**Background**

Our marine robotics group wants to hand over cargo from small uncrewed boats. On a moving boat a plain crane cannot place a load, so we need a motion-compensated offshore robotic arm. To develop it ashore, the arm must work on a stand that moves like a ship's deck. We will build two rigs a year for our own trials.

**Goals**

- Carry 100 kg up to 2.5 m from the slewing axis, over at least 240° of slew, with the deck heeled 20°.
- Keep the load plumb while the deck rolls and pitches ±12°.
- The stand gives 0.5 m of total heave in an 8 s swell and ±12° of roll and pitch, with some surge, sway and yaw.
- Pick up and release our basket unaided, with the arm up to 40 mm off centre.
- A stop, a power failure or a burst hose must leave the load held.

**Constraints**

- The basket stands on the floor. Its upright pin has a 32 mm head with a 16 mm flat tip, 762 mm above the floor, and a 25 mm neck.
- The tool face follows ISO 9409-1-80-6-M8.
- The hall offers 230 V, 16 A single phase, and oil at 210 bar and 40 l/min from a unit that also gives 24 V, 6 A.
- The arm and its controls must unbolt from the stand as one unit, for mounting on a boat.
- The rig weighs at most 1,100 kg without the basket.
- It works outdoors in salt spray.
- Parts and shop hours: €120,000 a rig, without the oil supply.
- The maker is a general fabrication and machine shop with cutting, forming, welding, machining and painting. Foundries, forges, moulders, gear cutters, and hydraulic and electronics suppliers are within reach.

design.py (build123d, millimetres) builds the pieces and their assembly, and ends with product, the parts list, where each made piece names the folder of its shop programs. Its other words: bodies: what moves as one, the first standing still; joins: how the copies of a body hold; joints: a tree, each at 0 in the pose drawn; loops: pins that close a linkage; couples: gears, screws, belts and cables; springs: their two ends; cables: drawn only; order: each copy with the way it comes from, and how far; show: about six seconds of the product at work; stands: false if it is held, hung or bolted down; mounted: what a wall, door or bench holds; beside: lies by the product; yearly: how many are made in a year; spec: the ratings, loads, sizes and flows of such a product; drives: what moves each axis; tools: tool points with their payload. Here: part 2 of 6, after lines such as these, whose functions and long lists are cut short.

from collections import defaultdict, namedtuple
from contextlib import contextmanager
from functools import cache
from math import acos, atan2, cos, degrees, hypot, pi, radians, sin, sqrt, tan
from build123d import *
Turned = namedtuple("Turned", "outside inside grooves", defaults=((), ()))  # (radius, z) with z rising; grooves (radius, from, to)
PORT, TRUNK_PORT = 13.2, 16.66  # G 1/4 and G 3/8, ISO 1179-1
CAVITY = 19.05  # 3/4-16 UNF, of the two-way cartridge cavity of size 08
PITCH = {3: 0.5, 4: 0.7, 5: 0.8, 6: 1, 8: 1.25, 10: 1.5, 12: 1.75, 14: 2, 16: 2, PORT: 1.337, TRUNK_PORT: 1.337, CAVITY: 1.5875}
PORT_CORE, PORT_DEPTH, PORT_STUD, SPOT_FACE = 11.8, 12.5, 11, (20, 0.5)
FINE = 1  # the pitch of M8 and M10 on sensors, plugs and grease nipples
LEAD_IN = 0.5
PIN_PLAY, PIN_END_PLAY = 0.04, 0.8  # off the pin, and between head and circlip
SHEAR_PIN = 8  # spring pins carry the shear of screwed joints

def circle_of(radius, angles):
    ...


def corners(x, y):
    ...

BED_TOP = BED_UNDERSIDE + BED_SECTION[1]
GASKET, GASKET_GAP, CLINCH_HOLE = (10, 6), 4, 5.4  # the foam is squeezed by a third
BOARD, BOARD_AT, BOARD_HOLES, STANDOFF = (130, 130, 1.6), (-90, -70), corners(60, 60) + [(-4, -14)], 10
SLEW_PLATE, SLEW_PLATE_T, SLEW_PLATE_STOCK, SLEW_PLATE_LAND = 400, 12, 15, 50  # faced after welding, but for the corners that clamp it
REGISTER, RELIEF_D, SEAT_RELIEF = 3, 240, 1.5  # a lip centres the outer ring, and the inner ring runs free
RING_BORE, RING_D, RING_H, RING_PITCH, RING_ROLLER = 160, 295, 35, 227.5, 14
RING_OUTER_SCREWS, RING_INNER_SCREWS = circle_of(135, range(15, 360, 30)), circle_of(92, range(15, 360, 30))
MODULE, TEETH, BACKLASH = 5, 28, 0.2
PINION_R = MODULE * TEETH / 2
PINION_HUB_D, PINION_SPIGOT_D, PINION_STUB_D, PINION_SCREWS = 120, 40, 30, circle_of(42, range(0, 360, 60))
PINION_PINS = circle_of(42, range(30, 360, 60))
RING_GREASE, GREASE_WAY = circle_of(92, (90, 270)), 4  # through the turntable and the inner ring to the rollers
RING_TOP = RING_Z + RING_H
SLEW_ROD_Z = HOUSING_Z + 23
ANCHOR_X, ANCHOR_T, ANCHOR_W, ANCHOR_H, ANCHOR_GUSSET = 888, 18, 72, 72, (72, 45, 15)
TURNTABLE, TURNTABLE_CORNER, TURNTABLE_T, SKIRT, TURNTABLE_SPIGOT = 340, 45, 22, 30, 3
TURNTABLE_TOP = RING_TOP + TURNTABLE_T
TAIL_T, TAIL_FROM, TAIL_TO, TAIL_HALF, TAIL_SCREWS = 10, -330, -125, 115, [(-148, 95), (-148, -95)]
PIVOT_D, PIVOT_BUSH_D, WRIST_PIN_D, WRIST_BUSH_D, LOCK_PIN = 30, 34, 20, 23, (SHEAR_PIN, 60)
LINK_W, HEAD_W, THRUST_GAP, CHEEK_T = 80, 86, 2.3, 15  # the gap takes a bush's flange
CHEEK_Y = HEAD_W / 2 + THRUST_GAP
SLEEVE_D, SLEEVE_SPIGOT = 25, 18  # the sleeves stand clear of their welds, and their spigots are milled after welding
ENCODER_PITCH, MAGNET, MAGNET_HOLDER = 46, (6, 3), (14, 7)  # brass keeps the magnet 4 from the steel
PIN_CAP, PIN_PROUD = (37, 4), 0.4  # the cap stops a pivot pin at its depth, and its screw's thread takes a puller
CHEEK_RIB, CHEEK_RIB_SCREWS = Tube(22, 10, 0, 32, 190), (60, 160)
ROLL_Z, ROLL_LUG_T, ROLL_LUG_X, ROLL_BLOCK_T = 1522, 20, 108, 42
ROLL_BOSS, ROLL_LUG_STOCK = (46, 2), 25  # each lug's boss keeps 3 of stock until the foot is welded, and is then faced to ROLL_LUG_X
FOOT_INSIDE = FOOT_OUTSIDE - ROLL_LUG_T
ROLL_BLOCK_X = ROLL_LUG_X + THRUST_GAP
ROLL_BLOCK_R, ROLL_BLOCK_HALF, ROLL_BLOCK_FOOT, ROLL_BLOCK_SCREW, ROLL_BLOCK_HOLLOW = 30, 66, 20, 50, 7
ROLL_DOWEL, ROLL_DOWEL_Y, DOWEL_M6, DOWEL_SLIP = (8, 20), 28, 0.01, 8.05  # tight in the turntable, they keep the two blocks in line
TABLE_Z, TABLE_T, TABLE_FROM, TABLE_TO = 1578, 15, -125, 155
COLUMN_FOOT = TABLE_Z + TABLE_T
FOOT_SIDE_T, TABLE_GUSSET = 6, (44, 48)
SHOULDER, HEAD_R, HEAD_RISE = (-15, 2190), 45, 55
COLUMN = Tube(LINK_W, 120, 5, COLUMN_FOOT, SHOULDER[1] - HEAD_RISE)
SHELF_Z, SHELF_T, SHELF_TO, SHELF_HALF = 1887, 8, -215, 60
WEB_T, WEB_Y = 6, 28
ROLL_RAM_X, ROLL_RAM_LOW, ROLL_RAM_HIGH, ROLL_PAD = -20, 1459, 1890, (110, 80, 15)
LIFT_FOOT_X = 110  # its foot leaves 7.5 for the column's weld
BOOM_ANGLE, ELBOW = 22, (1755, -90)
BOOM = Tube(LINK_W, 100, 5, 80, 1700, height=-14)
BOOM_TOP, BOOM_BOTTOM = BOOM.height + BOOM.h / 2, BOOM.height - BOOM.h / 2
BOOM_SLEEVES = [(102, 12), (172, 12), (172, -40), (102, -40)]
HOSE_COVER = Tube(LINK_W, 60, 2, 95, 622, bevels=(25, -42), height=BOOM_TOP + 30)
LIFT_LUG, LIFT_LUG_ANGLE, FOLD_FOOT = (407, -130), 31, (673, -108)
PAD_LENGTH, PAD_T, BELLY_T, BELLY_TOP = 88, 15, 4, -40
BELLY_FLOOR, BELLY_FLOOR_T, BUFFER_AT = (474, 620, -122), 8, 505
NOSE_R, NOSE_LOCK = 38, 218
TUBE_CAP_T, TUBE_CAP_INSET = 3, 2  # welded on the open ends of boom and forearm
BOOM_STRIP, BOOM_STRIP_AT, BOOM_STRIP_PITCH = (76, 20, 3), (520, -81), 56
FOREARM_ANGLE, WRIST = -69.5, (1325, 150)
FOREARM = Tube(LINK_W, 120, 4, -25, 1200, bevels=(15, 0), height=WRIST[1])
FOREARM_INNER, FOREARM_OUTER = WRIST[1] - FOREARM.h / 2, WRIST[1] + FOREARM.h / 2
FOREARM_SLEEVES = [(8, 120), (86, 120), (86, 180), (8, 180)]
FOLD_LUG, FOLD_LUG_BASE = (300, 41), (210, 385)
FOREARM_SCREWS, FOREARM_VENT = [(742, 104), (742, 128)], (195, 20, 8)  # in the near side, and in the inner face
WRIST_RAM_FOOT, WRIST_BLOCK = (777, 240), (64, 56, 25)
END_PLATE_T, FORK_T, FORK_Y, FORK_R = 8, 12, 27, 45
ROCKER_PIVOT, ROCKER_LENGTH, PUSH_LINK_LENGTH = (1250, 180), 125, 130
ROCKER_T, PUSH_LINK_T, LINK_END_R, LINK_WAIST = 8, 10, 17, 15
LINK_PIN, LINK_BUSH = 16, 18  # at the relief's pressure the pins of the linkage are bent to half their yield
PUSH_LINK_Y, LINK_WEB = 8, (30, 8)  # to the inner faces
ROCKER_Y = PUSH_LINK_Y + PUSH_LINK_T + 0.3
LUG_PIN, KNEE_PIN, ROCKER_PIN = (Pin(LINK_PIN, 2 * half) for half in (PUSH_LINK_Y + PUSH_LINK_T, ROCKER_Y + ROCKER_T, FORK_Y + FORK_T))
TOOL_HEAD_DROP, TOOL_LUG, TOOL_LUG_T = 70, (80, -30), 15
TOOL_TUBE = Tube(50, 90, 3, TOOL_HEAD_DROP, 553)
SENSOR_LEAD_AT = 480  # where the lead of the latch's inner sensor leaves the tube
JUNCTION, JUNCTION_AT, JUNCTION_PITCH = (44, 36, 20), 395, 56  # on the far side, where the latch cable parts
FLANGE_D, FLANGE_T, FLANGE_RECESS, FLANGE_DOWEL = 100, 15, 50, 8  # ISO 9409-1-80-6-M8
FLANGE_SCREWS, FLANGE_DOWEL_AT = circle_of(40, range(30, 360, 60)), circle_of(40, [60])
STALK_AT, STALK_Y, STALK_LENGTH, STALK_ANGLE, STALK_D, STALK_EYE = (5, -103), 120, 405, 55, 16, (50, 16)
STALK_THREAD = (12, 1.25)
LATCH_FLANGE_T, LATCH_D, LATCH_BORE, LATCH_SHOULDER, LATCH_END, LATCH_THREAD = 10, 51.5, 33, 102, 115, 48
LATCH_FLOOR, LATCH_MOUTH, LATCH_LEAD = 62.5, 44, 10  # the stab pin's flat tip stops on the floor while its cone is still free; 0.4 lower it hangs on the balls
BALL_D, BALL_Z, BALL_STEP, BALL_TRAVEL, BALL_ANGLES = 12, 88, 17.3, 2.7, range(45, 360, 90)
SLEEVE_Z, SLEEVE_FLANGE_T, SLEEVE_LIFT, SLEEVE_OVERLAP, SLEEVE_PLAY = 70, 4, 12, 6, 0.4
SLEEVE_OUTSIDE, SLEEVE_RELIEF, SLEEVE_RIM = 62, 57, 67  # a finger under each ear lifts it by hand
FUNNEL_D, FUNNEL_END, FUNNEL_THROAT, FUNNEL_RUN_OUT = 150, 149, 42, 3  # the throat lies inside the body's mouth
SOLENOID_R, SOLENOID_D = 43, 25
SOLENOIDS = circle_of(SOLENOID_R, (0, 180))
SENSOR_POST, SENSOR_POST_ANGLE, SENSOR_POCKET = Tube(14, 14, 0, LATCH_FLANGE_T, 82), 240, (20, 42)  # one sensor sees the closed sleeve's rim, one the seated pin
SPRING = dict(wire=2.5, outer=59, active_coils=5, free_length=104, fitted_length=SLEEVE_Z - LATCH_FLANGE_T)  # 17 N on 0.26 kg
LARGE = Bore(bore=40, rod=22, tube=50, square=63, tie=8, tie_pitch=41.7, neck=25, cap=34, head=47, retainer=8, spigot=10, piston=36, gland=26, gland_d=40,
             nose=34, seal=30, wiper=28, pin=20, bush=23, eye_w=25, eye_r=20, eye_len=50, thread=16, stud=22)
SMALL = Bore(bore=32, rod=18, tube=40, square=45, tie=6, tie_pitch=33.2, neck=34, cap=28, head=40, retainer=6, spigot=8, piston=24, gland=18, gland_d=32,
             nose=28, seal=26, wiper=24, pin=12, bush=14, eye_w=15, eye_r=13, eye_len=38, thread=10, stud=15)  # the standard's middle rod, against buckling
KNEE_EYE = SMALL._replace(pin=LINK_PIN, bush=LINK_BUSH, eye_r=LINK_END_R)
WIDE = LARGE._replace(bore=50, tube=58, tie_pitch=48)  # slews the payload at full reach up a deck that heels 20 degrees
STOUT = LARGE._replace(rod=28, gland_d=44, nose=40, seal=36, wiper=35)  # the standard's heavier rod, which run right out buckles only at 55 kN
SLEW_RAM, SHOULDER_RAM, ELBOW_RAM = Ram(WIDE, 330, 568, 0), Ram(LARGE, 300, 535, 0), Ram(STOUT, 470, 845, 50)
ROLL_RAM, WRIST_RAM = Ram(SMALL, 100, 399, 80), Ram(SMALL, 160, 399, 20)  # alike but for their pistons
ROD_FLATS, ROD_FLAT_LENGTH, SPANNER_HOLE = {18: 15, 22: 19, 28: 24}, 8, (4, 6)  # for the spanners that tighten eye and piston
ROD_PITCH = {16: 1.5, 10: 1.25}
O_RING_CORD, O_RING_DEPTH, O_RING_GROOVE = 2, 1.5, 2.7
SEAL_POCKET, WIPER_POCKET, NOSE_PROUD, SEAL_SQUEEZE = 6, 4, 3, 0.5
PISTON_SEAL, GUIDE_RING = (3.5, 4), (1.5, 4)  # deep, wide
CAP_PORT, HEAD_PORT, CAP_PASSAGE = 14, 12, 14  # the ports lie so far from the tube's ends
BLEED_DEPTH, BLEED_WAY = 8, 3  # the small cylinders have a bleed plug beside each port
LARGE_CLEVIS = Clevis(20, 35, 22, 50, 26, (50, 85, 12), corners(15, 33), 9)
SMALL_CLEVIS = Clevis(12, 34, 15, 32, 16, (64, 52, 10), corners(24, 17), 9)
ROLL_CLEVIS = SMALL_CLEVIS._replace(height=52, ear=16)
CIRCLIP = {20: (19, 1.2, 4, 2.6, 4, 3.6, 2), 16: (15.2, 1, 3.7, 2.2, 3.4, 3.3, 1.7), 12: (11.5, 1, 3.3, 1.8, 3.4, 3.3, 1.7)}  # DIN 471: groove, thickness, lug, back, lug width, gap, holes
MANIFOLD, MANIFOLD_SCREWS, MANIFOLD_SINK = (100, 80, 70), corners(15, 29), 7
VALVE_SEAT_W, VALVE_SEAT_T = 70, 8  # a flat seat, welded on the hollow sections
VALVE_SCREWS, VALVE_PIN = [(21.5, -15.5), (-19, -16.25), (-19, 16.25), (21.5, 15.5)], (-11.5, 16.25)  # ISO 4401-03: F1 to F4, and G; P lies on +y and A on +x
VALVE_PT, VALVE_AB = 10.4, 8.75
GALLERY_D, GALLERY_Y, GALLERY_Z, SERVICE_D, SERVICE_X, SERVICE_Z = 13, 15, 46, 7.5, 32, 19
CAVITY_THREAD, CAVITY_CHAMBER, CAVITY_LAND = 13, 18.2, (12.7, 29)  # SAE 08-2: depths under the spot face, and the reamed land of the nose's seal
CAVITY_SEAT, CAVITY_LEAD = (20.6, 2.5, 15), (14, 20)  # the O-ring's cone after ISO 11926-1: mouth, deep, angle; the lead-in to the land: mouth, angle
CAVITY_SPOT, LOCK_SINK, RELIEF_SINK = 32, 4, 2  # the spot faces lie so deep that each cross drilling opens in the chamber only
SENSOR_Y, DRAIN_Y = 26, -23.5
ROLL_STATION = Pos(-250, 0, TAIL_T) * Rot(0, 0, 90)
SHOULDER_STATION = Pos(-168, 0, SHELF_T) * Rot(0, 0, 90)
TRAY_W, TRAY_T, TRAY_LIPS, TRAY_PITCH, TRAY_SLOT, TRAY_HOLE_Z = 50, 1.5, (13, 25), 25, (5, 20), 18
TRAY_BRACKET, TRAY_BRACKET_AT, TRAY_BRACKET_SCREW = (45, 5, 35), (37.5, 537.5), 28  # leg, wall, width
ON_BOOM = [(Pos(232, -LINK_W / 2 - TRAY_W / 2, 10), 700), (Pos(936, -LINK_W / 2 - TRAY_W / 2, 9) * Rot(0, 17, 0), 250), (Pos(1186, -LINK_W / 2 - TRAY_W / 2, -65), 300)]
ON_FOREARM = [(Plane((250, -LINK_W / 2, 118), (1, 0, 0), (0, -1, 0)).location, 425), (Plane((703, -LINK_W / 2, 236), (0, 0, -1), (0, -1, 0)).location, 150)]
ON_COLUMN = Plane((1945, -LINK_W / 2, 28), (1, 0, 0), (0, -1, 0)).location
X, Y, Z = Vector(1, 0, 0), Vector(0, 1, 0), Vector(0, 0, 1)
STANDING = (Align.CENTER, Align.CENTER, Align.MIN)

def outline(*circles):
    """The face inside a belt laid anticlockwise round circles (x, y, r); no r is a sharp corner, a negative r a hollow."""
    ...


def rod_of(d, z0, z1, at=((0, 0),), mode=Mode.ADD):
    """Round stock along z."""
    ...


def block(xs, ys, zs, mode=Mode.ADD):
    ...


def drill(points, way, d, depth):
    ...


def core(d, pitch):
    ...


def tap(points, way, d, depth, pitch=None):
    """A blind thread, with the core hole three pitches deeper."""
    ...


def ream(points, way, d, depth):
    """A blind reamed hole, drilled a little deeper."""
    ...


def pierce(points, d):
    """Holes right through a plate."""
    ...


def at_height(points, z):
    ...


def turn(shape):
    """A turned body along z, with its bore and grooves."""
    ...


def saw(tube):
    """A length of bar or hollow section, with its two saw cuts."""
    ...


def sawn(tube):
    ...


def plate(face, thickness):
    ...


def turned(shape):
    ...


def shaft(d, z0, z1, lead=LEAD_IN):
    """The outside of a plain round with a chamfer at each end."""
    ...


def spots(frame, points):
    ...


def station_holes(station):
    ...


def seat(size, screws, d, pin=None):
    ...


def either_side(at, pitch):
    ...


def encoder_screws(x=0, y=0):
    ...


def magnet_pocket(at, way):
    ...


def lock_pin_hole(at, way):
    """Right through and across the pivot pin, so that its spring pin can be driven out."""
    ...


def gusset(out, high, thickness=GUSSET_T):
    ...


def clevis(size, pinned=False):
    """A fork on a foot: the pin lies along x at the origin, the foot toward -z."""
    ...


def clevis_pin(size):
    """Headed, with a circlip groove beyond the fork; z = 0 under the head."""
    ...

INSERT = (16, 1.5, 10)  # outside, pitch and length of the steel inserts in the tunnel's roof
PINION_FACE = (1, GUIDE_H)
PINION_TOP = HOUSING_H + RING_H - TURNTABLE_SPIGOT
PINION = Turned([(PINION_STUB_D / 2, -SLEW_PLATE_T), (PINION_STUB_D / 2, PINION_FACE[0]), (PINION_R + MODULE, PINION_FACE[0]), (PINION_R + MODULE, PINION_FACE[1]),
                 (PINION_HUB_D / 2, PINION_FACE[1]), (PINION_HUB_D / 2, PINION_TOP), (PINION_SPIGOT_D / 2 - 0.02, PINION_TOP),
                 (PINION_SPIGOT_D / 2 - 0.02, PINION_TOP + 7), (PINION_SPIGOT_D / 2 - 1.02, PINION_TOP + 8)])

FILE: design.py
def tooth_gap():
    """The involute gap that follows the tooth on +x."""
    base, root, pressure = PINION_R * cos(radians(20)), PINION_R - 1.25 * MODULE, radians(20)
    involute = lambda a: tan(a) - a
    half = lambda r: pi / (2 * TEETH) + BACKLASH / (2 * PINION_R) - involute(pressure) + involute(acos(min(base / r, 1)))
    point = lambda r, side: (r * cos(pi / TEETH + side * half(r)), r * sin(pi / TEETH + side * half(r)))
    radii = [base + (PINION_R + MODULE + 1 - base) * (k / 5) ** 1.5 for k in range(6)]
    with BuildSketch(mode=Mode.PRIVATE) as gap:
        with BuildLine():
            for side in (-1, 1):
                Spline(*[point(r, side) for r in radii])
            Polyline(point(base, -1), point(root, -1), point(root, 1), point(base, 1))
            Line(point(radii[-1], -1), point(radii[-1], 1))
        make_face()
        fillet(gap.vertices().sort_by_distance((0, 0, 0))[:2], 0.4 * MODULE)
    return gap.sketch


def make_pinion():
    gap = Pos(0, 0, PINION_FACE[0]) * tooth_gap()
    with BuildPart() as pinion:
        turn(PINION)
        extrude([(Rot(0, 0, 360 * k / TEETH) * gap).face() for k in range(TEETH)], amount=PINION_FACE[1] - PINION_FACE[0], dir=Z, mode=Mode.SUBTRACT)
        tap(at_height(PINION_SCREWS, PINION_TOP), -Z, 12, 22)
        drill(at_height(PINION_PINS, PINION_TOP), -Z, SHEAR_PIN, 18)
        magnet_pocket((0, 0, -SLEW_PLATE_T), Z)
    return pinion.part


def make_slew_anchor():
    with BuildPart() as anchor:
        block((-ANCHOR_W / 2, ANCHOR_W / 2), (BED_TOP - SLEW_ROD_Z, BED_TOP - SLEW_ROD_Z + ANCHOR_H), (0, ANCHOR_T))
        pierce(tie_rods(WIDE), 10)
    return anchor.part


def make_anchor_gusset():
    return gusset(*ANCHOR_GUSSET)


ROLL_BLOCK_SCREWS = corners(ROLL_BLOCK_X + ROLL_BLOCK_T / 2, ROLL_BLOCK_SCREW)
ROLL_DOWELS = corners(ROLL_BLOCK_X + ROLL_BLOCK_T / 2, ROLL_DOWEL_Y)
ROLL_SEAT = (ROLL_RAM_X, -TURNTABLE / 2, ROLL_RAM_LOW - RING_TOP)
SKIRT_BORE, SEAT_D = RING_D + 5, 210


def make_turntable():
    """z = 0 on the slewing ring's inner ring."""
    half, cut = TURNTABLE / 2, TURNTABLE / 2 - TURNTABLE_CORNER
    with BuildPart() as table:
        plan = outline((-cut, -half), (cut, -half), (half, -cut), (half, cut), (cut, half), (-cut, half), (-half, cut), (-half, -cut))
        extrude(Pos(0, 0, -SKIRT) * plan, amount=SKIRT + TURNTABLE_T)
        rod_of(SKIRT_BORE, -SKIRT, SEAT_RELIEF, mode=Mode.SUBTRACT)
        rod_of(SEAT_D, 0, SEAT_RELIEF)
        rod_of(RING_BORE - 0.06, -TURNTABLE_SPIGOT, 0)
        pierce([(0, 0)], PINION_SPIGOT_D)
        pierce(RING_INNER_SCREWS, 11)
        drill(at_height(RING_INNER_SCREWS, TURNTABLE_T), -Z, 18, 10.5)
        pierce(PINION_SCREWS, 13)
        drill(at_height(PINION_SCREWS, TURNTABLE_T), -Z, 20, 12.5)
        pierce(PINION_PINS, SHEAR_PIN)
        tap(at_height(RING_GREASE, TURNTABLE_T), -Z, 8, 8, FINE)
        pierce(RING_GREASE, GREASE_WAY)
        pierce(ROLL_BLOCK_SCREWS, 16)
        ream(at_height(ROLL_DOWELS, TURNTABLE_T), -Z, ROLL_DOWEL[0], ROLL_DOWEL[1] / 2)
        tap(at_height(TAIL_SCREWS, TURNTABLE_T), -Z, 8, 17)
        tap([Vector(ROLL_SEAT) + (x, 0, z) for x, z in SMALL_CLEVIS.screws], Y, 8, 12)
        drill([ROLL_SEAT], Y, SHEAR_PIN, 13)
    return table.part


def make_tail_plate():
    notch, half = -ROLL_BLOCK_X - ROLL_BLOCK_T - 8, ROLL_BLOCK_HALF + 8
    with BuildPart() as tail:
        extrude(outline((TAIL_FROM, -TAIL_HALF), (TAIL_TO, -TAIL_HALF), (TAIL_TO, -half), (notch, -half), (notch, half), (TAIL_TO, half), (TAIL_TO, TAIL_HALF), (TAIL_FROM, TAIL_HALF)), amount=TAIL_T)
        fillet(tail.edges().filter_by(Axis.Z), 8)
        pierce(TAIL_SCREWS, 9)
        station_holes(ROLL_STATION)
    return tail.part


# Roll joint and column


def make_roll_block():
    """The bore lies along z; z = 0 is the face toward the column."""
    base = TURNTABLE_TOP - ROLL_Z
    foot, r, h = base + ROLL_BLOCK_FOOT, ROLL_BLOCK_R, ROLL_BLOCK_HOLLOW
    with BuildPart() as piece:
        extrude(outline((-ROLL_BLOCK_HALF, base), (ROLL_BLOCK_HALF, base), (ROLL_BLOCK_HALF, foot), (r + h, foot + h, -h), (0, 0, r), (-r - h, foot + h, -h), (-ROLL_BLOCK_HALF, foot)), amount=ROLL_BLOCK_T)
        pierce([(0, 0)], PIVOT_BUSH_D)
        drill([(side * ROLL_BLOCK_SCREW, foot, ROLL_BLOCK_T / 2) for side in (-1, 1)], -Y, 17.5, ROLL_BLOCK_FOOT)
        ream([(side * ROLL_DOWEL_Y, base, ROLL_BLOCK_T / 2) for side in (-1, 1)], Y, DOWEL_SLIP, ROLL_DOWEL[1] / 2 + 1)
        tap(at_height(encoder_screws(), ROLL_BLOCK_T), -Z, 4, 10)
    return piece.part


def make_roll_lug():
    half, top = LINK_W / 2, TABLE_Z - ROLL_Z
    with BuildPart() as lug:
        extrude(outline((half, top), (-half, top), (-half, -10), (0, 0, 30), (half, -10)), amount=ROLL_LUG_T)
        rod_of(ROLL_BOSS[0], ROLL_LUG_T, ROLL_LUG_T + ROLL_BOSS[1])
        pierce([(0, 0)], PIVOT_D)
        lock_pin_hole((0, 0, ROLL_LUG_T / 2), X)
    return lug.part


def make_foot_side():
    return plate(outline((-FOOT_INSIDE, -15), (FOOT_INSIDE, -15), (FOOT_INSIDE, TABLE_Z - ROLL_Z), (-FOOT_INSIDE, TABLE_Z - ROLL_Z)), FOOT_SIDE_T)


def make_table_gusset():
    return gusset(*TABLE_GUSSET, FOOT_SIDE_T)


def make_column_table():
    half = LINK_W / 2 + 6
    with BuildPart() as table:
        block((TABLE_FROM, TABLE_TO), (-half, half), (0, TABLE_T))
        fillet(table.edges().filter_by(Axis.Z), 6)
        pierce([(LIFT_FOOT_X + y, x) for x, y in LARGE_CLEVIS.screws], 8)
        pierce([(0, 0)], 20)  # drains the column
    return table.part


def floor_screws(length):
    """Where a tray is screwed through the slots of its floor."""
    return [(1.5 * TRAY_PITCH, 0, TRAY_T), (min(length - 1.5 * TRAY_PITCH, length / 2 + 6 * TRAY_PITCH) if length > 200 else 3.5 * TRAY_PITCH, 0, TRAY_T)]


def lip_screws(length):
    return [(x, TRAY_W / 2 - TRAY_T, TRAY_HOLE_Z) for x in (3.5 * TRAY_PITCH, length - 1.5 * TRAY_PITCH)]


def make_column_tube():
    with BuildPart() as column:
        saw(COLUMN)
        drill(spots(ON_COLUMN, floor_screws(150)), Y, 4, TRAY_T + COLUMN.wall + 1)
    return column.part


def make_column_web():
    back = -COLUMN.h / 2
    return plate(outline((TABLE_FROM + 5, COLUMN_FOOT), (back, COLUMN_FOOT), (back, SHELF_Z), (back - 25, SHELF_Z), (TABLE_FROM + 5, COLUMN_FOOT + 60)), WEB_T)


def make_valve_shelf():
    with BuildPart() as shelf:
        block((SHELF_TO, -COLUMN.h / 2), (-SHELF_HALF, SHELF_HALF), (0, SHELF_T))
        fillet(shelf.edges().filter_by(Axis.Z), 6)
        station_holes(SHOULDER_STATION)
    return shelf.part


def make_roll_pad():
    return seat(ROLL_PAD, [(ROLL_RAM_X + x, y) for x, y in SMALL_CLEVIS.screws], 8, (ROLL_RAM_X, 0))


def make_roll_clevis():
    return clevis(ROLL_CLEVIS, pinned=True)


def make_column_head():
    back, front = -COLUMN.h / 2 - SHOULDER[0], COLUMN.h / 2 - SHOULDER[0]
    with BuildPart() as head:
        extrude(outline((back, -HEAD_RISE), (front, -HEAD_RISE), (front, 15 - HEAD_RISE), (0, 0, HEAD_R)), amount=HEAD_W)
        pierce([(0, 0)], PIVOT_D)
        lock_pin_hole((0, 0, HEAD_W / 2), X)
    return head.part


def pivot_pin(d, half):
    """The encoder's magnet lies in the end on +z, and the cap is screwed on the other."""
    return Turned(shaft(d - PIN_PLAY, -half - PIN_PROUD, half - 0.2, 1))


PIVOT_PIN, ROLL_PIN, WRIST_PIN = pivot_pin(PIVOT_D, CHEEK_Y + CHEEK_T), pivot_pin(PIVOT_D, ROLL_BLOCK_X + ROLL_BLOCK_T), pivot_pin(WRIST_PIN_D, FORK_Y + FORK_T)
PULLER_THREAD = (8, 14)
ROLL_LOCK = FOOT_INSIDE + ROLL_LUG_T / 2


def locked_pin(shape, lock_at=0):
    with BuildPart() as pin:
        turn(shape)
        magnet_pocket((0, 0, shape.outside[-1][1]), -Z)
        tap([(0, 0, shape.outside[0][1])], Z, *PULLER_THREAD)
        drill([(PIVOT_D, 0, lock_at)], -X, LOCK_PIN[0], 2 * PIVOT_D)
    return pin.part


def make_pivot_pin():
    return locked_pin(PIVOT_PIN)


def make_roll_pin():
    return locked_pin(ROLL_PIN, ROLL_LOCK)


def make_wrist_pin():
    return locked_pin(WRIST_PIN)


HOLDER = Turned(shaft(MAGNET_HOLDER[0] - 0.06, 0, MAGNET_HOLDER[1]))


def make_pin_cap():
    with BuildPart() as cap:
        rod_of(PIN_CAP[0], 0, PIN_CAP[1])
        pierce([(0, 0)], PULLER_THREAD[0] + 0.5)
    return cap.part


def make_magnet_holder():
    with BuildPart() as holder:
        turn(HOLDER)
        drill([(0, 0, MAGNET_HOLDER[1])], -Z, MAGNET[0] + 0.1, MAGNET[1])
    return holder.part


# Boom

LIFT_CLEVIS = Pos(LIFT_LUG[0], 0, LIFT_LUG[1]) * Rot(0, 180 + LIFT_LUG_ANGLE, 0) * Rot(0, 0, 90)
FOLD_CLEVIS = Pos(FOLD_FOOT[0], 0, FOLD_FOOT[1]) * Rot(0, 90, 0) * Rot(0, 0, 90)
TRAY_BRACKETS = [ON_BOOM[0][0] * Pos(x, TRAY_W / 2, 0) for x in TRAY_BRACKET_AT]


def sleeve_holes(points):
    drill([(x, -LINK_W / 2, z) for x, z in points], Y, SLEEVE_D + 0.2, LINK_W)


def make_boom_tube():
    with BuildPart() as boom:
        saw(BOOM)
        sleeve_holes(BOOM_SLEEVES)
        drill([spots(at, [(0, 0, -TRAY_BRACKET_SCREW)])[0] for at in TRAY_BRACKETS], Y, 5, BOOM.wall + 1)
        drill([p for at, length in ON_BOOM[1:] for p in spots(at, lip_screws(length))], Y, 4, TRAY_T + BOOM.wall + 1)
    return boom.part


SLEEVE_END, SLEEVE_THREAD = CHEEK_Y + CHEEK_T - 2, (12, 27)
SLEEVE_HALF = [(SLEEVE_D / 2, CHEEK_Y), ((SLEEVE_SPIGOT - PIN_PLAY) / 2, CHEEK_Y), ((SLEEVE_SPIGOT - PIN_PLAY) / 2, SLEEVE_END)]
SLEEVE = Turned([(r, -z) for r, z in SLEEVE_HALF[::-1]] + SLEEVE_HALF)


def make_cheek_sleeve():
    with BuildPart() as sleeve:
        turn(SLEEVE)
        for side in (-1, 1):
            tap([(0, 0, side * SLEEVE_END)], -side * Z, *SLEEVE_THREAD)
    return sleeve.part


def make_hose_cover():
    return sawn(HOSE_COVER)


def tube_cap(tube, drained=False):
    """x across the tube's height."""
    with BuildPart() as piece:
        with BuildSketch():
            RectangleRounded(tube.h / cos(radians(tube.bevels[0])) - 2 * TUBE_CAP_INSET, tube.w - 2 * TUBE_CAP_INSET, 2 * tube.wall - TUBE_CAP_INSET)
        extrude(amount=TUBE_CAP_T)
        if drained:
            pierce([(tube.wall + 4 - tube.h / 2, 0)], 8)
    return piece.part


def make_boom_cap():
    return tube_cap(BOOM, drained=True)


def make_boom_strip():
    return seat(BOOM_STRIP, either_side((0, 0), BOOM_STRIP_PITCH), 4.5)


def make_belly_side():
    face = lambda at, y: (lambda p: (p.X, p.Z))(spots(at, [(0, y, -LARGE_CLEVIS.height)])[0])
    (x0, z0), (x1, z1) = sorted(face(LIFT_CLEVIS, y) for y in (-PAD_LENGTH / 2, PAD_LENGTH / 2))
    start = x0 - (BELLY_TOP - z0) / tan(radians(LIFT_LUG_ANGLE))
    end, low = FOLD_FOOT[0] - LARGE_CLEVIS.height, FOLD_FOOT[1] - PAD_LENGTH / 2
    with BuildPart() as side:
        extrude(outline((start + 12, BELLY_TOP), (start + 12, BELLY_TOP - 12 * tan(radians(LIFT_LUG_ANGLE))), (x1, z1), (end - 80, z1), (end - PAD_T, low), (end, low), (end, BELLY_TOP)), amount=BELLY_T)
        pierce([(BOOM_STRIP_AT[0], z) for z, _ in either_side(BOOM_STRIP_AT[::-1], BOOM_STRIP_PITCH)], 4)
    return side.part


def make_belly_pad():
    return seat((LINK_W, PAD_LENGTH, PAD_T), LARGE_CLEVIS.screws, 8)


def make_belly_floor():
    with BuildPart() as floor:
        block(BELLY_FLOOR[:2], (-LINK_W / 2, LINK_W / 2), (0, BELLY_FLOOR_T))
        pierce([(BUFFER_AT, 0)], 8)
    return floor.part


def make_boom_nose():
    back, top, bottom = BOOM.end - ELBOW[0], BOOM_TOP - ELBOW[1], BOOM_BOTTOM - ELBOW[1]
    with BuildPart() as nose:
        extrude(outline((back, top), (back, bottom - 20), (0, 0, NOSE_R), (back + 12, top)), amount=HEAD_W)
        pierce([(0, 0)], PIVOT_D)
        lock_pin_hole((0, 0, HEAD_W / 2), X.rotate(Axis.Z, NOSE_LOCK))
    return nose.part


def cheek(face, screws, rib=()):
    with BuildPart() as piece:
        extrude(face, amount=CHEEK_T)
        pierce([(0, 0)], PIVOT_BUSH_D)
        pierce(screws, SLEEVE_SPIGOT)
        if rib:
            pierce([(x, BOOM.height) for x in rib], 6)
        pierce(encoder_screws(), 4)
    return piece.part


def make_shoulder_cheek():
    return cheek(outline((0, 0, 42), (*BOOM_SLEEVES[3], 22), (*BOOM_SLEEVES[2], 22), (BOOM_SLEEVES[1][0], 30, 22), (BOOM_SLEEVES[0][0], 36, 22)), BOOM_SLEEVES, CHEEK_RIB_SCREWS)


def make_cheek_rib():
    with BuildPart() as rib:
        saw(CHEEK_RIB)
        pierce([(x, 0) for x in CHEEK_RIB_SCREWS], 6.6)
    return rib.part


def make_tray_bracket():
    leg, wall, width = TRAY_BRACKET
    with BuildPart() as bracket:
        extrude(Plane.YZ * outline((0, 0), (-leg, 0), (-leg, -wall), (-wall, -wall), (-wall, -leg), (0, -leg)), amount=width / 2, both=True)
        drill([(0, -TRAY_W / 2, 0)], -Z, 4, wall)
        drill([(0, 0, -TRAY_BRACKET_SCREW)], -Y, 5.5, wall)
    return bracket.part


def tray(length):
    t, half, (low, tall) = TRAY_T, TRAY_W / 2, TRAY_LIPS
    bend, count = half - 2 * t, round(length / TRAY_PITCH)
    with BuildPart() as piece:
        section = outline((-bend, 2 * t, 2 * t), (bend, 2 * t, 2 * t), (half, tall), (half - t, tall), (bend, 2 * t, -t), (-bend, 2 * t, -t), (t - half, low), (-half, low))
        extrude(Plane.YZ * section, amount=length)
        with BuildSketch():
            with Locations((length / 2, 0)), GridLocations(TRAY_PITCH, 0, count, 1):
                SlotOverall(TRAY_SLOT[1], TRAY_SLOT[0], rotation=90)
        extrude(amount=t, mode=Mode.SUBTRACT)
        drill([((k + 0.5) * TRAY_PITCH, half, TRAY_HOLE_Z) for k in range(count)], -Y, 4.5, t)
    return piece.part


def make_boom_root_tray():
    return tray(ON_BOOM[0][1])


def make_boom_ramp_tray():
    return tray(ON_BOOM[1][1])


def make_boom_tip_tray():
    return tray(ON_BOOM[2][1])


# Forearm and wrist


def make_forearm_tray():
    return tray(ON_FOREARM[0][1])


def make_short_tray():
    return tray(ON_FOREARM[1][1])


def make_forearm_tube():
    with BuildPart() as forearm:
        saw(FOREARM)
        sleeve_holes(FOREARM_SLEEVES)
        drill([p for at, length in ON_FOREARM for p in spots(at, floor_screws(length))], Y, 4, TRAY_T + FOREARM.wall + 1)
        drill([(x, -LINK_W / 2, z) for x, z in FOREARM_SCREWS], Y, 4, FOREARM.wall + 1)
        drill([(*FOREARM_VENT[:2], FOREARM_INNER)], Z, FOREARM_VENT[2], FOREARM.wall + 1)
    return forearm.part


def make_elbow_cheek():
    return cheek(outline((0, 0, 40), (*FOREARM_SLEEVES[1], 22), (*FOREARM_SLEEVES[2], 22), (*FOREARM_SLEEVES[3], 22), (-18, 95, 22)), FOREARM_SLEEVES)


def make_fold_lug():
    (near, far), root = [x - FOLD_LUG[0] for x in FOLD_LUG_BASE], FOREARM_INNER - FOLD_LUG[1]
    with BuildPart() as lug:
        extrude(outline((far, root), (near, root), (near, root - 8), (0, 0, 30), (far, root - 8)), amount=(LARGE_CLEVIS.width - LARGE_CLEVIS.gap) / 2)
        pierce([(0, 0)], LARGE_CLEVIS.pin)
    return lug.part


def make_wrist_block():
    width, height, thick = WRIST_BLOCK
    root = FOREARM_OUTER - WRIST_RAM_FOOT[1]
    with BuildPart() as piece:
        block((-width / 2, width / 2), (root, root + height), (0, thick))
        tap(at_height(SMALL_CLEVIS.screws, thick), -Z, 8, 16)
    return piece.part


def make_forearm_end():
    with BuildPart() as end:
        Box(FOREARM.h, FOREARM.w, END_PLATE_T, align=STANDING)
        pierce([(0, 0)], 12)  # drain
    return end.part


def make_forearm_cap():
    return tube_cap(FOREARM)


def make_wrist_fork():
    root, half = FOREARM.end + END_PLATE_T - WRIST[0], FOREARM.h / 2
    with BuildPart() as fork:
        extrude(outline((root, half), (root, -half), (-45, 20 - half, 20), (0, 0, FORK_R), (-40, half - 20, 20)), amount=FORK_T)
        pierce([(0, 0)], WRIST_BUSH_D)
        pierce([(ROCKER_PIVOT[0] - WRIST[0], ROCKER_PIVOT[1] - WRIST[1])], LINK_BUSH)
        pierce(encoder_screws(), 4)
    return fork.part


def dog_bone(length, thickness, holes):
    with BuildPart() as link:
        with BuildSketch() as plan:
            with Locations((0, 0), (length, 0)):
                Circle(LINK_END_R)
            Rectangle(length, LINK_WAIST, align=(Align.MIN, Align.CENTER))
            fillet(plan.vertices().filter_by(lambda v: abs(abs(v.Y) - LINK_WAIST / 2) < 0.01), 12)
        extrude(amount=thickness)
        for x, d in zip((0, length), holes):
            pierce([(x, 0)], d)
    return link.part


def make_rocker():
    return dog_bone(ROCKER_LENGTH, ROCKER_T, (LINK_PIN, LINK_PIN))


def make_push_link():
    return dog_bone(PUSH_LINK_LENGTH, PUSH_LINK_T, (LINK_BUSH, LINK_PIN))


ROCKER_HUB = Turned(shaft(LINK_PIN + 6, 0, 2 * ROCKER_Y), [(LINK_PIN / 2 + 0.25, z) for z in (0, 2 * ROCKER_Y)])


def make_rocker_hub():
    return turned(ROCKER_HUB)


def make_link_web():
    with BuildPart() as web:
        Box(*LINK_WEB, 2 * PUSH_LINK_Y, align=STANDING)
    return web.part


def make_lug_pin():
    return turned(clevis_pin(LUG_PIN))


def make_knee_pin():
    return turned(clevis_pin(KNEE_PIN))


def make_rocker_pin():
    return turned(clevis_pin(ROCKER_PIN))


# Tool link and latch


def make_tool_head():
    half = TOOL_TUBE.h / 2
    with BuildPart() as head:
        extrude(outline((-half, -TOOL_HEAD_DROP), (half, -TOOL_HEAD_DROP), (0, 0, half)), amount=TOOL_TUBE.w)
        pierce([(0, 0)], WRIST_PIN_D)
        lock_pin_hole((0, 0, TOOL_TUBE.w / 2), X)
    return head.part


def make_tool_lug():
    root = TOOL_TUBE.h / 2
    with BuildPart() as lug:
        extrude(outline((root, -5), (root, -105), (root + 8, -105), (*TOOL_LUG, 20), (root + 8, -5)), amount=TOOL_LUG_T)
        pierce([TOOL_LUG], LINK_BUSH)
    return lug.part


def make_tool_tube():
    with BuildPart() as tube:
        saw(TOOL_TUBE)
        drill([(-STALK_AT[1], -TOOL_TUBE.w / 2, STALK_AT[0])], Y, 12.5, TOOL_TUBE.w)
        drill([(SENSOR_LEAD_AT, TOOL_TUBE.w / 2, 0)], -Y, 12.3, TOOL_TUBE.wall + 1)
        drill([(x, TOOL_TUBE.w / 2, 0) for x, _ in either_side((JUNCTION_AT, 0), JUNCTION_PITCH)], -Y, 4, TOOL_TUBE.wall + 1)
    return tube.part


TOOL_FLANGE = Turned(shaft(FLANGE_D, -FLANGE_T, 0), [(12, -FLANGE_T), (12, -6), (FLANGE_RECESS / 2, -6), (FLANGE_RECESS / 2, -LEAD_IN), (FLANGE_RECESS / 2 + LEAD_IN, 0)])


def make_tool_flange():
    with BuildPart() as flange:
        turn(TOOL_FLANGE)
        pierce(FLANGE_SCREWS, 8)
        pierce(FLANGE_DOWEL_AT, FLANGE_DOWEL)
    return flange.part


SPACER_LENGTH = STALK_Y - STALK_EYE[1] / 2 - TOOL_TUBE.w / 2
STALK_SPACER = Turned(shaft(22, 0, SPACER_LENGTH), [(6.25, 0), (6.25, SPACER_LENGTH)])


def make_stalk_spacer():
    return turned(STALK_SPACER)


def studded(d, length, thread, pitch, studs):
    """A rod with a thread beyond each shoulder, and its relief."""
    back, front, r, t = -studs[0], length + studs[1], d / 2, thread / 2
    outside = [(t - 1, back), (t, back + 1), (t, 0), (r - LEAD_IN, 0), (r, LEAD_IN), (r, length - LEAD_IN), (r - LEAD_IN, length), (t, length), (t, front - 1), (t - 1, front)]
    root = round(t - 0.7 * pitch, 1)
    return Turned(outside, (), [(root, -2 * pitch, 0), (root, length, length + 2 * pitch)])


STALK = studded(STALK_D, STALK_LENGTH - 2 * STALK_EYE[0], *STALK_THREAD, (18, 18))


def make_stalk():
    return turned(STALK)


LATCH_BODY = Turned([(FLANGE_RECESS / 2 - 0.53, -5), (FLANGE_RECESS / 2 - 0.03, -4.5), (FLANGE_RECESS / 2 - 0.03, 0), (FLANGE_D / 2, 0), (FLANGE_D / 2, LATCH_FLANGE_T), (LATCH_D / 2, LATCH_FLANGE_T),
                     (LATCH_D / 2, LATCH_SHOULDER), (LATCH_THREAD / 2, LATCH_SHOULDER), (LATCH_THREAD / 2, LATCH_END - 1), (LATCH_THREAD / 2 - 1, LATCH_END)],
                    (), [(LATCH_THREAD / 2 - 1.1, LATCH_SHOULDER, LATCH_SHOULDER + 3)])
LATCH_SOCKET = [(LATCH_MOUTH / 2, LATCH_END), (LATCH_BORE / 2, LATCH_END - LATCH_LEAD), (LATCH_BORE / 2, LATCH_FLOOR)]
SENSOR_POST_AT, LATCH_DRAIN = circle_of(SOLENOID_R, [SENSOR_POST_ANGLE]), [(7.5, 0)]


def make_latch_body():
    with BuildPart() as body:
        turn(LATCH_BODY)
        revolve(Plane.XZ * outline((0, LATCH_FLOOR), *LATCH_SOCKET[::-1], (0, LATCH_END)), Axis.Z, mode=Mode.SUBTRACT)
        rod_of(SENSOR_POCKET[0], -5, SENSOR_POCKET[1], mode=Mode.SUBTRACT)
        pierce([(0, 0)], 8)
        pierce(LATCH_DRAIN, 4)
        pierce(FLANGE_SCREWS, 9)
        pierce(FLANGE_DOWEL_AT, FLANGE_DOWEL)
        pierce(SOLENOIDS, 6)
        pierce(SENSOR_POST_AT, 5.5)
        drill(at_height(SENSOR_POST_AT, 0), Z, 10, 5.5)
        for x, y in circle_of(1, BALL_ANGLES):
            way = Vector(x, y, 0)
            drill([(0, 0, BALL_Z)], way, BALL_D - 1, LATCH_D)
            drill([way * BALL_STEP + Z * BALL_Z], way, BALL_D + 0.2, LATCH_D)
    return body.part


SLEEVE_BORE, SLEEVE_LAND, SLEEVE_EAR = (LATCH_D + SLEEVE_PLAY) / 2, BALL_Z + SLEEVE_OVERLAP, FLANGE_D / 2 - SOLENOID_R
LATCH_SLEEVE = Turned([(FLANGE_D / 2 + 1, SLEEVE_Z), (FLANGE_D / 2 + 1, SLEEVE_Z + SLEEVE_FLANGE_T), (SLEEVE_OUTSIDE / 2 + 1, SLEEVE_Z + SLEEVE_FLANGE_T),
                       (SLEEVE_OUTSIDE / 2, SLEEVE_Z + SLEEVE_FLANGE_T + 1), (SLEEVE_OUTSIDE / 2, LATCH_SHOULDER)],
                      [(SLEEVE_BORE + LEAD_IN, SLEEVE_Z), (SLEEVE_BORE, SLEEVE_Z + LEAD_IN), (SLEEVE_BORE, SLEEVE_LAND), (SLEEVE_RELIEF / 2, SLEEVE_LAND + 3), (SLEEVE_RELIEF / 2, LATCH_SHOULDER)])


def make_latch_sleeve():
    """Its flange is cut back to a rim with two ears."""
    rim = (0, 0, SLEEVE_RIM / 2)
    with BuildPart() as sleeve:
        turn(LATCH_SLEEVE)
        extrude(outline((*SOLENOIDS[0], SLEEVE_EAR), rim, (*SOLENOIDS[1], SLEEVE_EAR), rim), amount=LATCH_END, mode=Mode.INTERSECT)
        pierce(SOLENOIDS, 4.5)
    return sleeve.part


SLEEVE_SENSOR_Z = SLEEVE_Z + SLEEVE_FLANGE_T / 2


def make_sensor_post():
    with BuildPart() as post:
        saw(SENSOR_POST)
        tap([(SENSOR_POST.start, 0, 0)], X, 5, 10)
        pierce([(SLEEVE_SENSOR_Z, 0)], 8)
    return post.part


FUNNEL_LIP, FUNNEL_CORE = LATCH_END + FUNNEL_RUN_OUT, LATCH_THREAD / 2 - 0.8

FUNNEL = Turned([(40, LATCH_SHOULDER), (40, LATCH_END), (FUNNEL_D / 2, FUNNEL_END - 3), (FUNNEL_D / 2, FUNNEL_END)],
                [(LATCH_THREAD / 2, LATCH_SHOULDER), (LATCH_THREAD / 2, LATCH_END), (FUNNEL_CORE, LATCH_END), (FUNNEL_CORE, FUNNEL_LIP), (FUNNEL_THROAT / 2, FUNNEL_LIP),
                 (FUNNEL_THROAT / 2, FUNNEL_LIP + LEAD_IN), (FUNNEL_D / 2 - 4, FUNNEL_END)])


def make_funnel():
    return turned(FUNNEL)


def make_latch_spring():
    outer, inner, length = SPRING["outer"] / 2, SPRING["outer"] / 2 - SPRING["wire"], SPRING["fitted_length"]
    return turned(Turned([(outer, 0), (outer, length)], [(inner, 0), (inner, length)]))


# Cylinders: z along the rod, x along the pins, the ports on +y


def tie_rods(size):
    return corners(size.tie_pitch / 2, size.tie_pitch / 2)


def tube_length(ram):
    return ram.stroke + ram.collar + ram.size.piston + 2 * ram.size.spigot


def rod_length(ram):
    s = ram.size
    return ram.closed - s.eye_len - s.neck - s.cap - s.spigot - s.piston


def spigot(size):
    """What reaches into the tube, from z = 0, with its O-ring groove."""
    r, middle = size.bore / 2 - 0.03, size.spigot / 2
    return Turned([(r, 0), (r, size.spigot - LEAD_IN), (r - LEAD_IN, size.spigot)], (), [(size.bore / 2 - O_RING_DEPTH, middle - O_RING_GROOVE / 2, middle + O_RING_GROOVE / 2)])


def square_end(size, length):
    """A cap or head behind z = 0, with its spigot."""
    half = size.square / 2
    with BuildPart(mode=Mode.PRIVATE) as end:
        turn(spigot(size))
        block((-half, half), (-half, half), (-length, 0))
        fillet(end.edges().filter_by(Axis.Z).filter_by(lambda e: e.length > size.spigot + 1), 3)
    return end.part


def port(size, z, bleed):
    at = [(0, size.square / 2, z)]
    drill(at, -Y, *SPOT_FACE)
    drill(at, -Y, PORT, SPOT_FACE[1] + PORT_DEPTH)
    drill(at, -Y, PORT_CORE, size.square / 2)
    if size is SMALL:
        tap([bleed * size.square / 2 + Z * z], -bleed, 8, BLEED_DEPTH, FINE)
        drill([bleed * size.square / 2 + Z * z], -bleed, BLEED_WAY, size.square / 2)


def cap(size, eye=True):
    pin = -size.cap - size.neck
    with BuildPart() as piece:
        add(square_end(size, size.cap))
        if eye:
            extrude(Plane.YZ * outline((size.eye_r, -size.cap), (-size.eye_r, -size.cap), (0, pin, size.eye_r)), amount=size.eye_w / 2, both=True)
            drill([(-size.square, 0, pin)], X, size.bush, 2 * size.square)
            tap(at_height(tie_rods(size), 0), -Z, size.tie, 2 * size.tie + 1)
        else:
            pierce(tie_rods(size), size.tie)
        drill([(0, 0, size.spigot)], -Z, CAP_PASSAGE, size.spigot + CAP_PORT + CAP_PASSAGE / 2)
        port(size, -CAP_PORT, -X)
    return piece.part


def mouth(bore):
    """The cone that leads a seal into a bore."""
    return [(bore / 2 + 0.6, 0), (bore / 2, 1.6)]


def head_bore(size):
    return size.rod + 2


def head(size):
    with BuildPart() as piece:
        add(square_end(size, size.head))
        pierce([(0, 0)], head_bore(size))
        revolve(Plane.XZ * outline((0, -size.head), *[(r, z - size.head) for r, z in mouth(size.gland_d)], (size.gland_d / 2, size.gland - size.head), (0, size.gland - size.head)), Axis.Z, mode=Mode.SUBTRACT)
        pierce(tie_rods(size), size.tie + 0.5)
        port(size, -HEAD_PORT, X)
    return piece.part


def retainer(size):
    with BuildPart() as piece:
        Box(size.square, size.square, size.retainer, align=STANDING)
        fillet(piece.edges().filter_by(Axis.Z), 3)
        pierce([(0, 0)], size.nose + 0.4)
        pierce(tie_rods(size), size.tie + 0.5)
    return piece.part


def gland(size):
    r, nose, end, bore = size.gland_d / 2 - 0.03, size.nose / 2, size.gland + size.retainer + NOSE_PROUD, size.rod / 2 + 0.04
    ring = size.gland - 6
    return Turned([(r - LEAD_IN, 0), (r, LEAD_IN), (r, size.gland), (nose, size.gland), (nose, end - LEAD_IN), (nose - LEAD_IN, end)],
                  [(size.seal / 2, 0), (size.seal / 2, SEAL_POCKET), (bore, SEAL_POCKET), (bore, end - WIPER_POCKET), (size.wiper / 2, end - WIPER_POCKET), (size.wiper / 2, end)],
                  [(size.gland_d / 2 - O_RING_DEPTH, ring - O_RING_GROOVE / 2, ring + O_RING_GROOVE / 2)])


def piston_blank(ram):
    size, end = ram.size, ram.size.piston + ram.collar
    rings = [(*GUIDE_RING, 5), (*PISTON_SEAL, size.piston / 2), (*GUIDE_RING, size.piston - 5)]
    collar = [(size.rod / 2 + 4, size.piston), (size.rod / 2 + 4, end)] if ram.collar else []
    return Turned(shaft(size.bore - 0.3, 0, size.piston) + collar, (), [(size.bore / 2 - deep, z - wide / 2, z + wide / 2) for deep, wide, z in rings])


def piston(ram):
    """Its thread is blind, so that no oil passes along it."""
    size = ram.size
    with BuildPart() as piece:
        turn(piston_blank(ram))
        if ram.collar:
            drill([(0, 0, size.piston)], Z, size.rod + 0.5, ram.collar)
        tap([(0, 0, size.piston)], -Z, size.thread, size.stud + 2, ROD_PITCH[size.thread])
        drill(at_height(either_side((0, 0), size.bore - 12), 0), Z, *SPANNER_HOLE)
    return piece.part


def barrel(ram):
    size, length = ram.size, tube_length(ram)
    return Turned([(size.tube / 2, 0), (size.tube / 2, length)], mouth(size.bore) + [(r, length - z) for r, z in mouth(size.bore)[::-1]])


def piston_rod(ram):
    size = ram.size
    return studded(size.rod, rod_length(ram), size.thread, ROD_PITCH[size.thread], (size.stud, size.stud))


def flatted_rod(ram):
    """With spanner flats behind the eye."""
    size, end = ram.size, rod_length(ram)
    with BuildPart() as rod:
        turn(piston_rod(ram))
        for side in (-1, 1):
            block(sorted((side * ROD_FLATS[size.rod] / 2, side * size.rod)), (-size.rod, size.rod), (end - ROD_FLAT_LENGTH, end), Mode.SUBTRACT)
    return rod.part


def rod_eye(size):
    """In the flat: the pin along z, the shank toward -y."""
    half = size.eye_r - 4
    with BuildPart() as eye:
        extrude(outline((-half, -size.eye_len), (half, -size.eye_len), (0, 0, size.eye_r)), amount=size.eye_w)
        pierce([(0, 0)], size.bush)
        tap([(0, -size.eye_len, size.eye_w / 2)], Y, size.thread, size.stud + 2, ROD_PITCH[size.thread])
    return eye.part


def make_large_cap():
    return cap(LARGE)


def make_large_head():
    return head(LARGE)


def make_large_retainer():
    return retainer(LARGE)


def make_large_gland():
    return turned(gland(LARGE))


def make_large_piston():
    return piston(SHOULDER_RAM)


def make_elbow_piston():
    return piston(ELBOW_RAM)


def make_elbow_head():
    return head(STOUT)


def make_elbow_retainer():
    return retainer(STOUT)


def make_elbow_gland():
    return turned(gland(STOUT))


def make_large_rod_eye():
    return rod_eye(LARGE)


def make_large_clevis():
    return clevis(LARGE_CLEVIS)


def make_large_clevis_pin():
    return turned(clevis_pin(LARGE_CLEVIS))


def make_small_cap():
    return cap(SMALL)


def make_small_head():
    return head(SMALL)


def make_small_retainer():
    return retainer(SMALL)


def make_small_gland():
    return turned(gland(SMALL))


def make_roll_piston():
    return piston(ROLL_RAM)


def make_wrist_piston():
    return piston(WRIST_RAM)


def make_small_rod_eye():
    return rod_eye(SMALL)


def make_wrist_rod_eye():
    return rod_eye(KNEE_EYE)


def make_small_clevis():
    return clevis(SMALL_CLEVIS, pinned=True)


def make_small_clevis_pin():
    return turned(clevis_pin(SMALL_CLEVIS))


def make_slew_cap():
    return cap(WIDE, eye=False)


def make_slew_head():
    return head(WIDE)


def make_slew_retainer():
    return retainer(WIDE)


def make_slew_piston():
    return piston(SLEW_RAM)


def make_slew_barrel():
    return turned(barrel(SLEW_RAM))


def make_slew_piston_rod():
    return flatted_rod(SLEW_RAM)


def make_shoulder_barrel():
    return turned(barrel(SHOULDER_RAM))


def make_shoulder_piston_rod():
    return flatted_rod(SHOULDER_RAM)


def make_elbow_barrel():
    return turned(barrel(ELBOW_RAM))


def make_elbow_piston_rod():
    return flatted_rod(ELBOW_RAM)


def make_small_barrel():
    return turned(barrel(WRIST_RAM))


def make_small_piston_rod():
    return flatted_rod(WRIST_RAM)


def make_valve_seat():
    return seat((MANIFOLD[0], VALVE_SEAT_W, VALVE_SEAT_T), MANIFOLD_SCREWS, 6)


def cavity_cones():
    """As (radius, depth): the O-ring's seat with the chamfer into the thread, and the lead-in for the nose's seal."""
    (mouth_d, deep, angle), (lead_d, lead_angle) = CAVITY_SEAT, CAVITY_LEAD
    foot, chamber, land = mouth_d / 2 - deep * tan(radians(angle)), core(CAVITY, PITCH[CAVITY]) / 2, CAVITY_LAND[0] / 2
    return ([(mouth_d / 2, 0), (foot, deep), (chamber, deep + foot - chamber)],
            [(lead_d / 2, CAVITY_CHAMBER), (land, CAVITY_CHAMBER + (lead_d / 2 - land) / tan(radians(lead_angle)))])


def cavity(at, way, sink):
    """For a cartridge: its O-ring seals in the cone at the mouth, its side opens in the chamber, and its nose seals in the land."""
    spot = Plane(at + way * sink, z_dir=way)
    drill([at], way, CAVITY_SPOT, sink)
    drill([spot.origin], way, CAVITY, CAVITY_THREAD)
    drill([spot.origin], way, core(CAVITY, PITCH[CAVITY]), CAVITY_CHAMBER)
    ream([spot.origin], way, *CAVITY_LAND)
    for cone in cavity_cones():
        revolve(spot.location * (Plane.XZ * outline((0, cone[0][1]), *cone, (0, cone[-1][1]))), Axis(spot.origin, way), mode=Mode.SUBTRACT)


CAVITIES = ([(Vector(side * MANIFOLD[0] / 2, 0, SERVICE_Z), -side * X, LOCK_SINK) for side in (-1, 1)]  # lock valves, then relief valves
            + [(Vector(side * SERVICE_X, -MANIFOLD[1] / 2, SERVICE_Z), Y, RELIEF_SINK) for side in (-1, 1)])


def make_manifold():
    """Each of A and B: servo valve, lock valve, then the cylinder's port with its pressure sensor and its relief valve to the return."""
    length, width, height = MANIFOLD
    with BuildPart() as manifold:
        Box(*MANIFOLD, align=STANDING)
        drill([(-length / 2, y, GALLERY_Z) for y in (-GALLERY_Y, GALLERY_Y)], X, GALLERY_D, length)  # pressure and return run through to the next station
        for side in (-1, 1):
            end, x = side * length / 2, side * SERVICE_X
            tap([(end, y, GALLERY_Z) for y in (-GALLERY_Y, GALLERY_Y)], -side * X, TRUNK_PORT, PORT_DEPTH + 1)
            drill([(0, side * VALVE_PT, height)], -Z, 6, height - GALLERY_Z)
            drill([(side * VALVE_AB, 0, height)], -Z, 6, height - SERVICE_Z)
            drill([(end, 0, SERVICE_Z)], -side * X, 9, length / 2 - VALVE_AB + 3)
            tap([(x, width / 2, SERVICE_Z)], -Y, PORT, PORT_DEPTH)
            drill([(x, width / 2, SERVICE_Z)], -Y, SERVICE_D, width)
            tap([(end, SENSOR_Y, SERVICE_Z)], -side * X, 10, 8.5, FINE)
            drill([(end, SENSOR_Y, SERVICE_Z)], -side * X, 3, length / 2 - SERVICE_X)
            drill([(x, DRAIN_Y, height)], -Z, 8, 10.5)
            drill([(x, DRAIN_Y, height)], -Z, core(8, FINE), height - SERVICE_Z)
        for mouth_at in CAVITIES:
            cavity(*mouth_at)
        tap(at_height(VALVE_SCREWS, height), -Z, 5, 11)
        drill([(*VALVE_PIN, height)], -Z, 4, 5)
        pierce(MANIFOLD_SCREWS, 6.6)
        drill(at_height(MANIFOLD_SCREWS, height), -Z, 11, MANIFOLD_SINK)
    return manifold.part


# Standard parts

SOCKET_HEAD = {3: (5.5, 2.5), 4: (7, 3), 5: (8.5, 4), 6: (10, 5), 8: (13, 6), 10: (16, 8), 12: (18, 10), 16: (24, 14)}  # head, key
BUTTON_HEAD = {4: (7.6, 2.2, 2.5), 5: (9.5, 2.75, 3), 8: (14, 4.4, 5)}  # across, high, key
FLANGE_HEAD = {12: (16, 11.5, 26.6, 1.8)}  # flats, high, flange, its edge
HEXAGON = {4: (7, 2.8, 3.2), 5: (8, 3.5, 4.7), 6: (10, 4, 5.2), 8: (13, 5.3, 6.8), 12: (18, 7.5, 10.8), 14: (21, 8.8, 12.8)}  # flats, bolt head, nut


def hexagon(flats, z0, z1, mode=Mode.ADD):
    extrude(Pos(0, 0, z0) * outline(*circle_of(flats / sqrt(3), range(0, 360, 60))), amount=z1 - z0, mode=mode)


def ring(inner, outer, z0, z1):
    return turned(Turned([(outer / 2, z0), (outer / 2, z1)], [(inner / 2, z0), (inner / 2, z1)]))


@cache
def make_cap_screw(d, length):
    across, key = SOCKET_HEAD[d]
    with BuildPart() as screw:
        turn(Turned([(d / 2 - 0.4, -length), (d / 2, 0.4 - length), (d / 2, 0), (across / 2, 0), (across / 2, 0.9 * d), (across / 2 - 0.1 * d, d)]))
        hexagon(key, 0.45 * d, d, Mode.SUBTRACT)
    return screw.part


@cache
def make_button_screw(d, length):
    across, high, key = BUTTON_HEAD[d]
    with BuildPart() as screw:
        turn(Turned([(d / 2 - 0.4, -length), (d / 2, 0.4 - length), (d / 2, 0), (across / 2, 0), (across / 2, 0.2 * high), (0.4 * across, 0.7 * high), (0.62 * key, high)]))
        hexagon(key, 0.3 * high, high, Mode.SUBTRACT)
    return screw.part


@cache
def make_hexagon_bolt(d, length):
    with BuildPart() as bolt:
        rod_of(d, -length, 0)
        hexagon(HEXAGON[d][0], 0, HEXAGON[d][1])
    return bolt.part


def make_set_screw(d, length):
    with BuildPart() as screw:
        turn(Turned(shaft(d, -length, 0)))
        hexagon(d / 2, -0.4 * d, 0, Mode.SUBTRACT)
    return screw.part


@cache
def make_nut(d):
    with BuildPart() as nut:
        hexagon(HEXAGON[d][0], 0, HEXAGON[d][2])
        pierce([(0, 0)], d)
    return nut.part


def make_threaded_rod(d, length):
    return turned(Turned(shaft(d, -length, 0)))


def make_standoff():
    return ring(3, 4.2, 0, STANDOFF)


def make_magnet():
    return turned(Turned(shaft(MAGNET[0], 0, MAGNET[1], 0.2)))


def make_flange_bolt(d, length):
    flats, high, flange, edge = FLANGE_HEAD[d]
    with BuildPart() as bolt:
        turn(Turned([(d / 2, -length), (d / 2, 0), (flange / 2, 0), (flange / 2, edge), (0.6 * flats, 2 * edge)]))
        hexagon(flats, 2 * edge, high)
    return bolt.part


@cache
def make_clinch_nut():
    return turned(Turned([(CLINCH_HOLE / 2, -0.9), (CLINCH_HOLE / 2, 0), (3.95, 0), (3.95, 2)], [(2, -0.9), (2, 2)]))


def make_spring_pin(d, length):
    with BuildPart() as pin:
        turn(Turned(shaft(d, -length, 0), [(d / 2 - 1.5, -length), (d / 2 - 1.5, 0)]))
        block((0, d), (-0.5, 0.5), (-length, 0), Mode.SUBTRACT)
    return pin.part


def make_dowel():
    return turned(Turned(shaft(ROLL_DOWEL[0] + DOWEL_M6, -ROLL_DOWEL[1], 0)))


def make_thread_insert():
    return ring(10, INSERT[0], -INSERT[2], 0)


def make_grease_nipple():
    with BuildPart() as nipple:
        turn(Turned([(4, -5.5), (4, 0), (2.2, 0), (2.2, 6), (3.25, 7.5), (3.25, 9), (2, 10.5)]))
        hexagon(9, 0, 3)
        rod_of(2.5, -5.5, 3, mode=Mode.SUBTRACT)
    return nipple.part


@cache
def make_circlip(d):
    groove, thick, lug, back, wide, gap, hole = CIRCLIP[d]
    r, across = groove / 2, (gap + wide) / 2
    with BuildPart() as clip:
        with BuildSketch():
            with Locations((0, 0.2 * back)):
                Circle(r + 0.8 * back)
            with Locations((-across, -0.6 * r), (across, -0.6 * r)):
                Rectangle(wide, r + lug, align=(Align.CENTER, Align.MAX))
            Circle(r + lug, mode=Mode.INTERSECT)
            Circle(r, mode=Mode.SUBTRACT)
            Rectangle(gap, r + 2 * lug, align=(Align.CENTER, Align.MAX), mode=Mode.SUBTRACT)
        extrude(amount=thick)
        pierce(either_side((0, -sqrt((r + lug - hole) ** 2 - across**2)), 2 * across), hole)
    return clip.part


def make_bush(bore, outer, length):
    wall = (outer - bore) / 2
    lead, ease = 0.7 * wall, 0.2 * wall
    with BuildPart() as bush:
        turn(Turned([(outer / 2 - ease, 0), (outer / 2, lead), (outer / 2, length - lead), (outer / 2 - ease, length)],
                    [(bore / 2 + ease, 0), (bore / 2, ease), (bore / 2, length - ease), (bore / 2 + ease, length)]))
        block((-0.1, 0.1), (-outer, 0), (0, length), Mode.SUBTRACT)  # the joint of the wrapped strip
    return bush.part


def make_flanged_bush(bore, outer, length, flange):
    wall = (outer - bore) / 2
    return turned(Turned([(outer / 2, wall - length), (outer / 2, 0), (flange / 2, 0), (flange / 2, wall)], [(bore / 2 + 0.01, wall - length), (bore / 2 + 0.01, wall)]))


def make_o_ring(bore):
    with BuildPart() as seal:
        Torus(bore / 2 - O_RING_DEPTH + O_RING_CORD / 2, O_RING_CORD / 2)
    return seal.part


def make_rod_seal(size):
    """A U-cup, with its lips at their free size."""
    r, out, high, lip = size.rod / 2, size.seal / 2, 5, SEAL_SQUEEZE / 2
    middle = (r + out) / 2
    with BuildPart() as seal:
        revolve(Plane.XZ * outline((r + 0.2, 0), (out - 0.2, 0), (out + lip, 4), (out - 0.5, high), (middle + 0.8, high), (middle, 2.8), (middle - 0.8, high), (r + 0.5, high), (r - lip, 4)), Axis.Z)
    return seal.part


def make_wiper(size):
    r, out = size.rod / 2, size.wiper / 2
    with BuildPart() as wiper:
        revolve(Plane.XZ * outline((r + 0.6, 0), (out, 0), (out, WIPER_POCKET), (r + 1.4, WIPER_POCKET), (r + 0.6, WIPER_POCKET + 1.5), (r, WIPER_POCKET + 1.5)), Axis.Z)
    return wiper.part


def make_piston_seal(size):
    """At its free size."""
    inner, outer, half = size.bore / 2 - PISTON_SEAL[0], size.bore / 2 + SEAL_SQUEEZE, 0.4 * PISTON_SEAL[1]
    return turned(Turned([(outer - 1, -half), (outer, -half / 3), (outer, half / 3), (outer - 1, half)], [(inner, -half), (inner, half)]))


def make_guide_ring(size):
    deep, wide = GUIDE_RING
    with BuildPart() as band:
        add(ring(size.bore - 2 * deep, size.bore - 0.06, 0.05 - wide / 2, wide / 2 - 0.05))
        block((-1, 1), (0, size.bore), (-wide, wide), Mode.SUBTRACT)
    return band.part
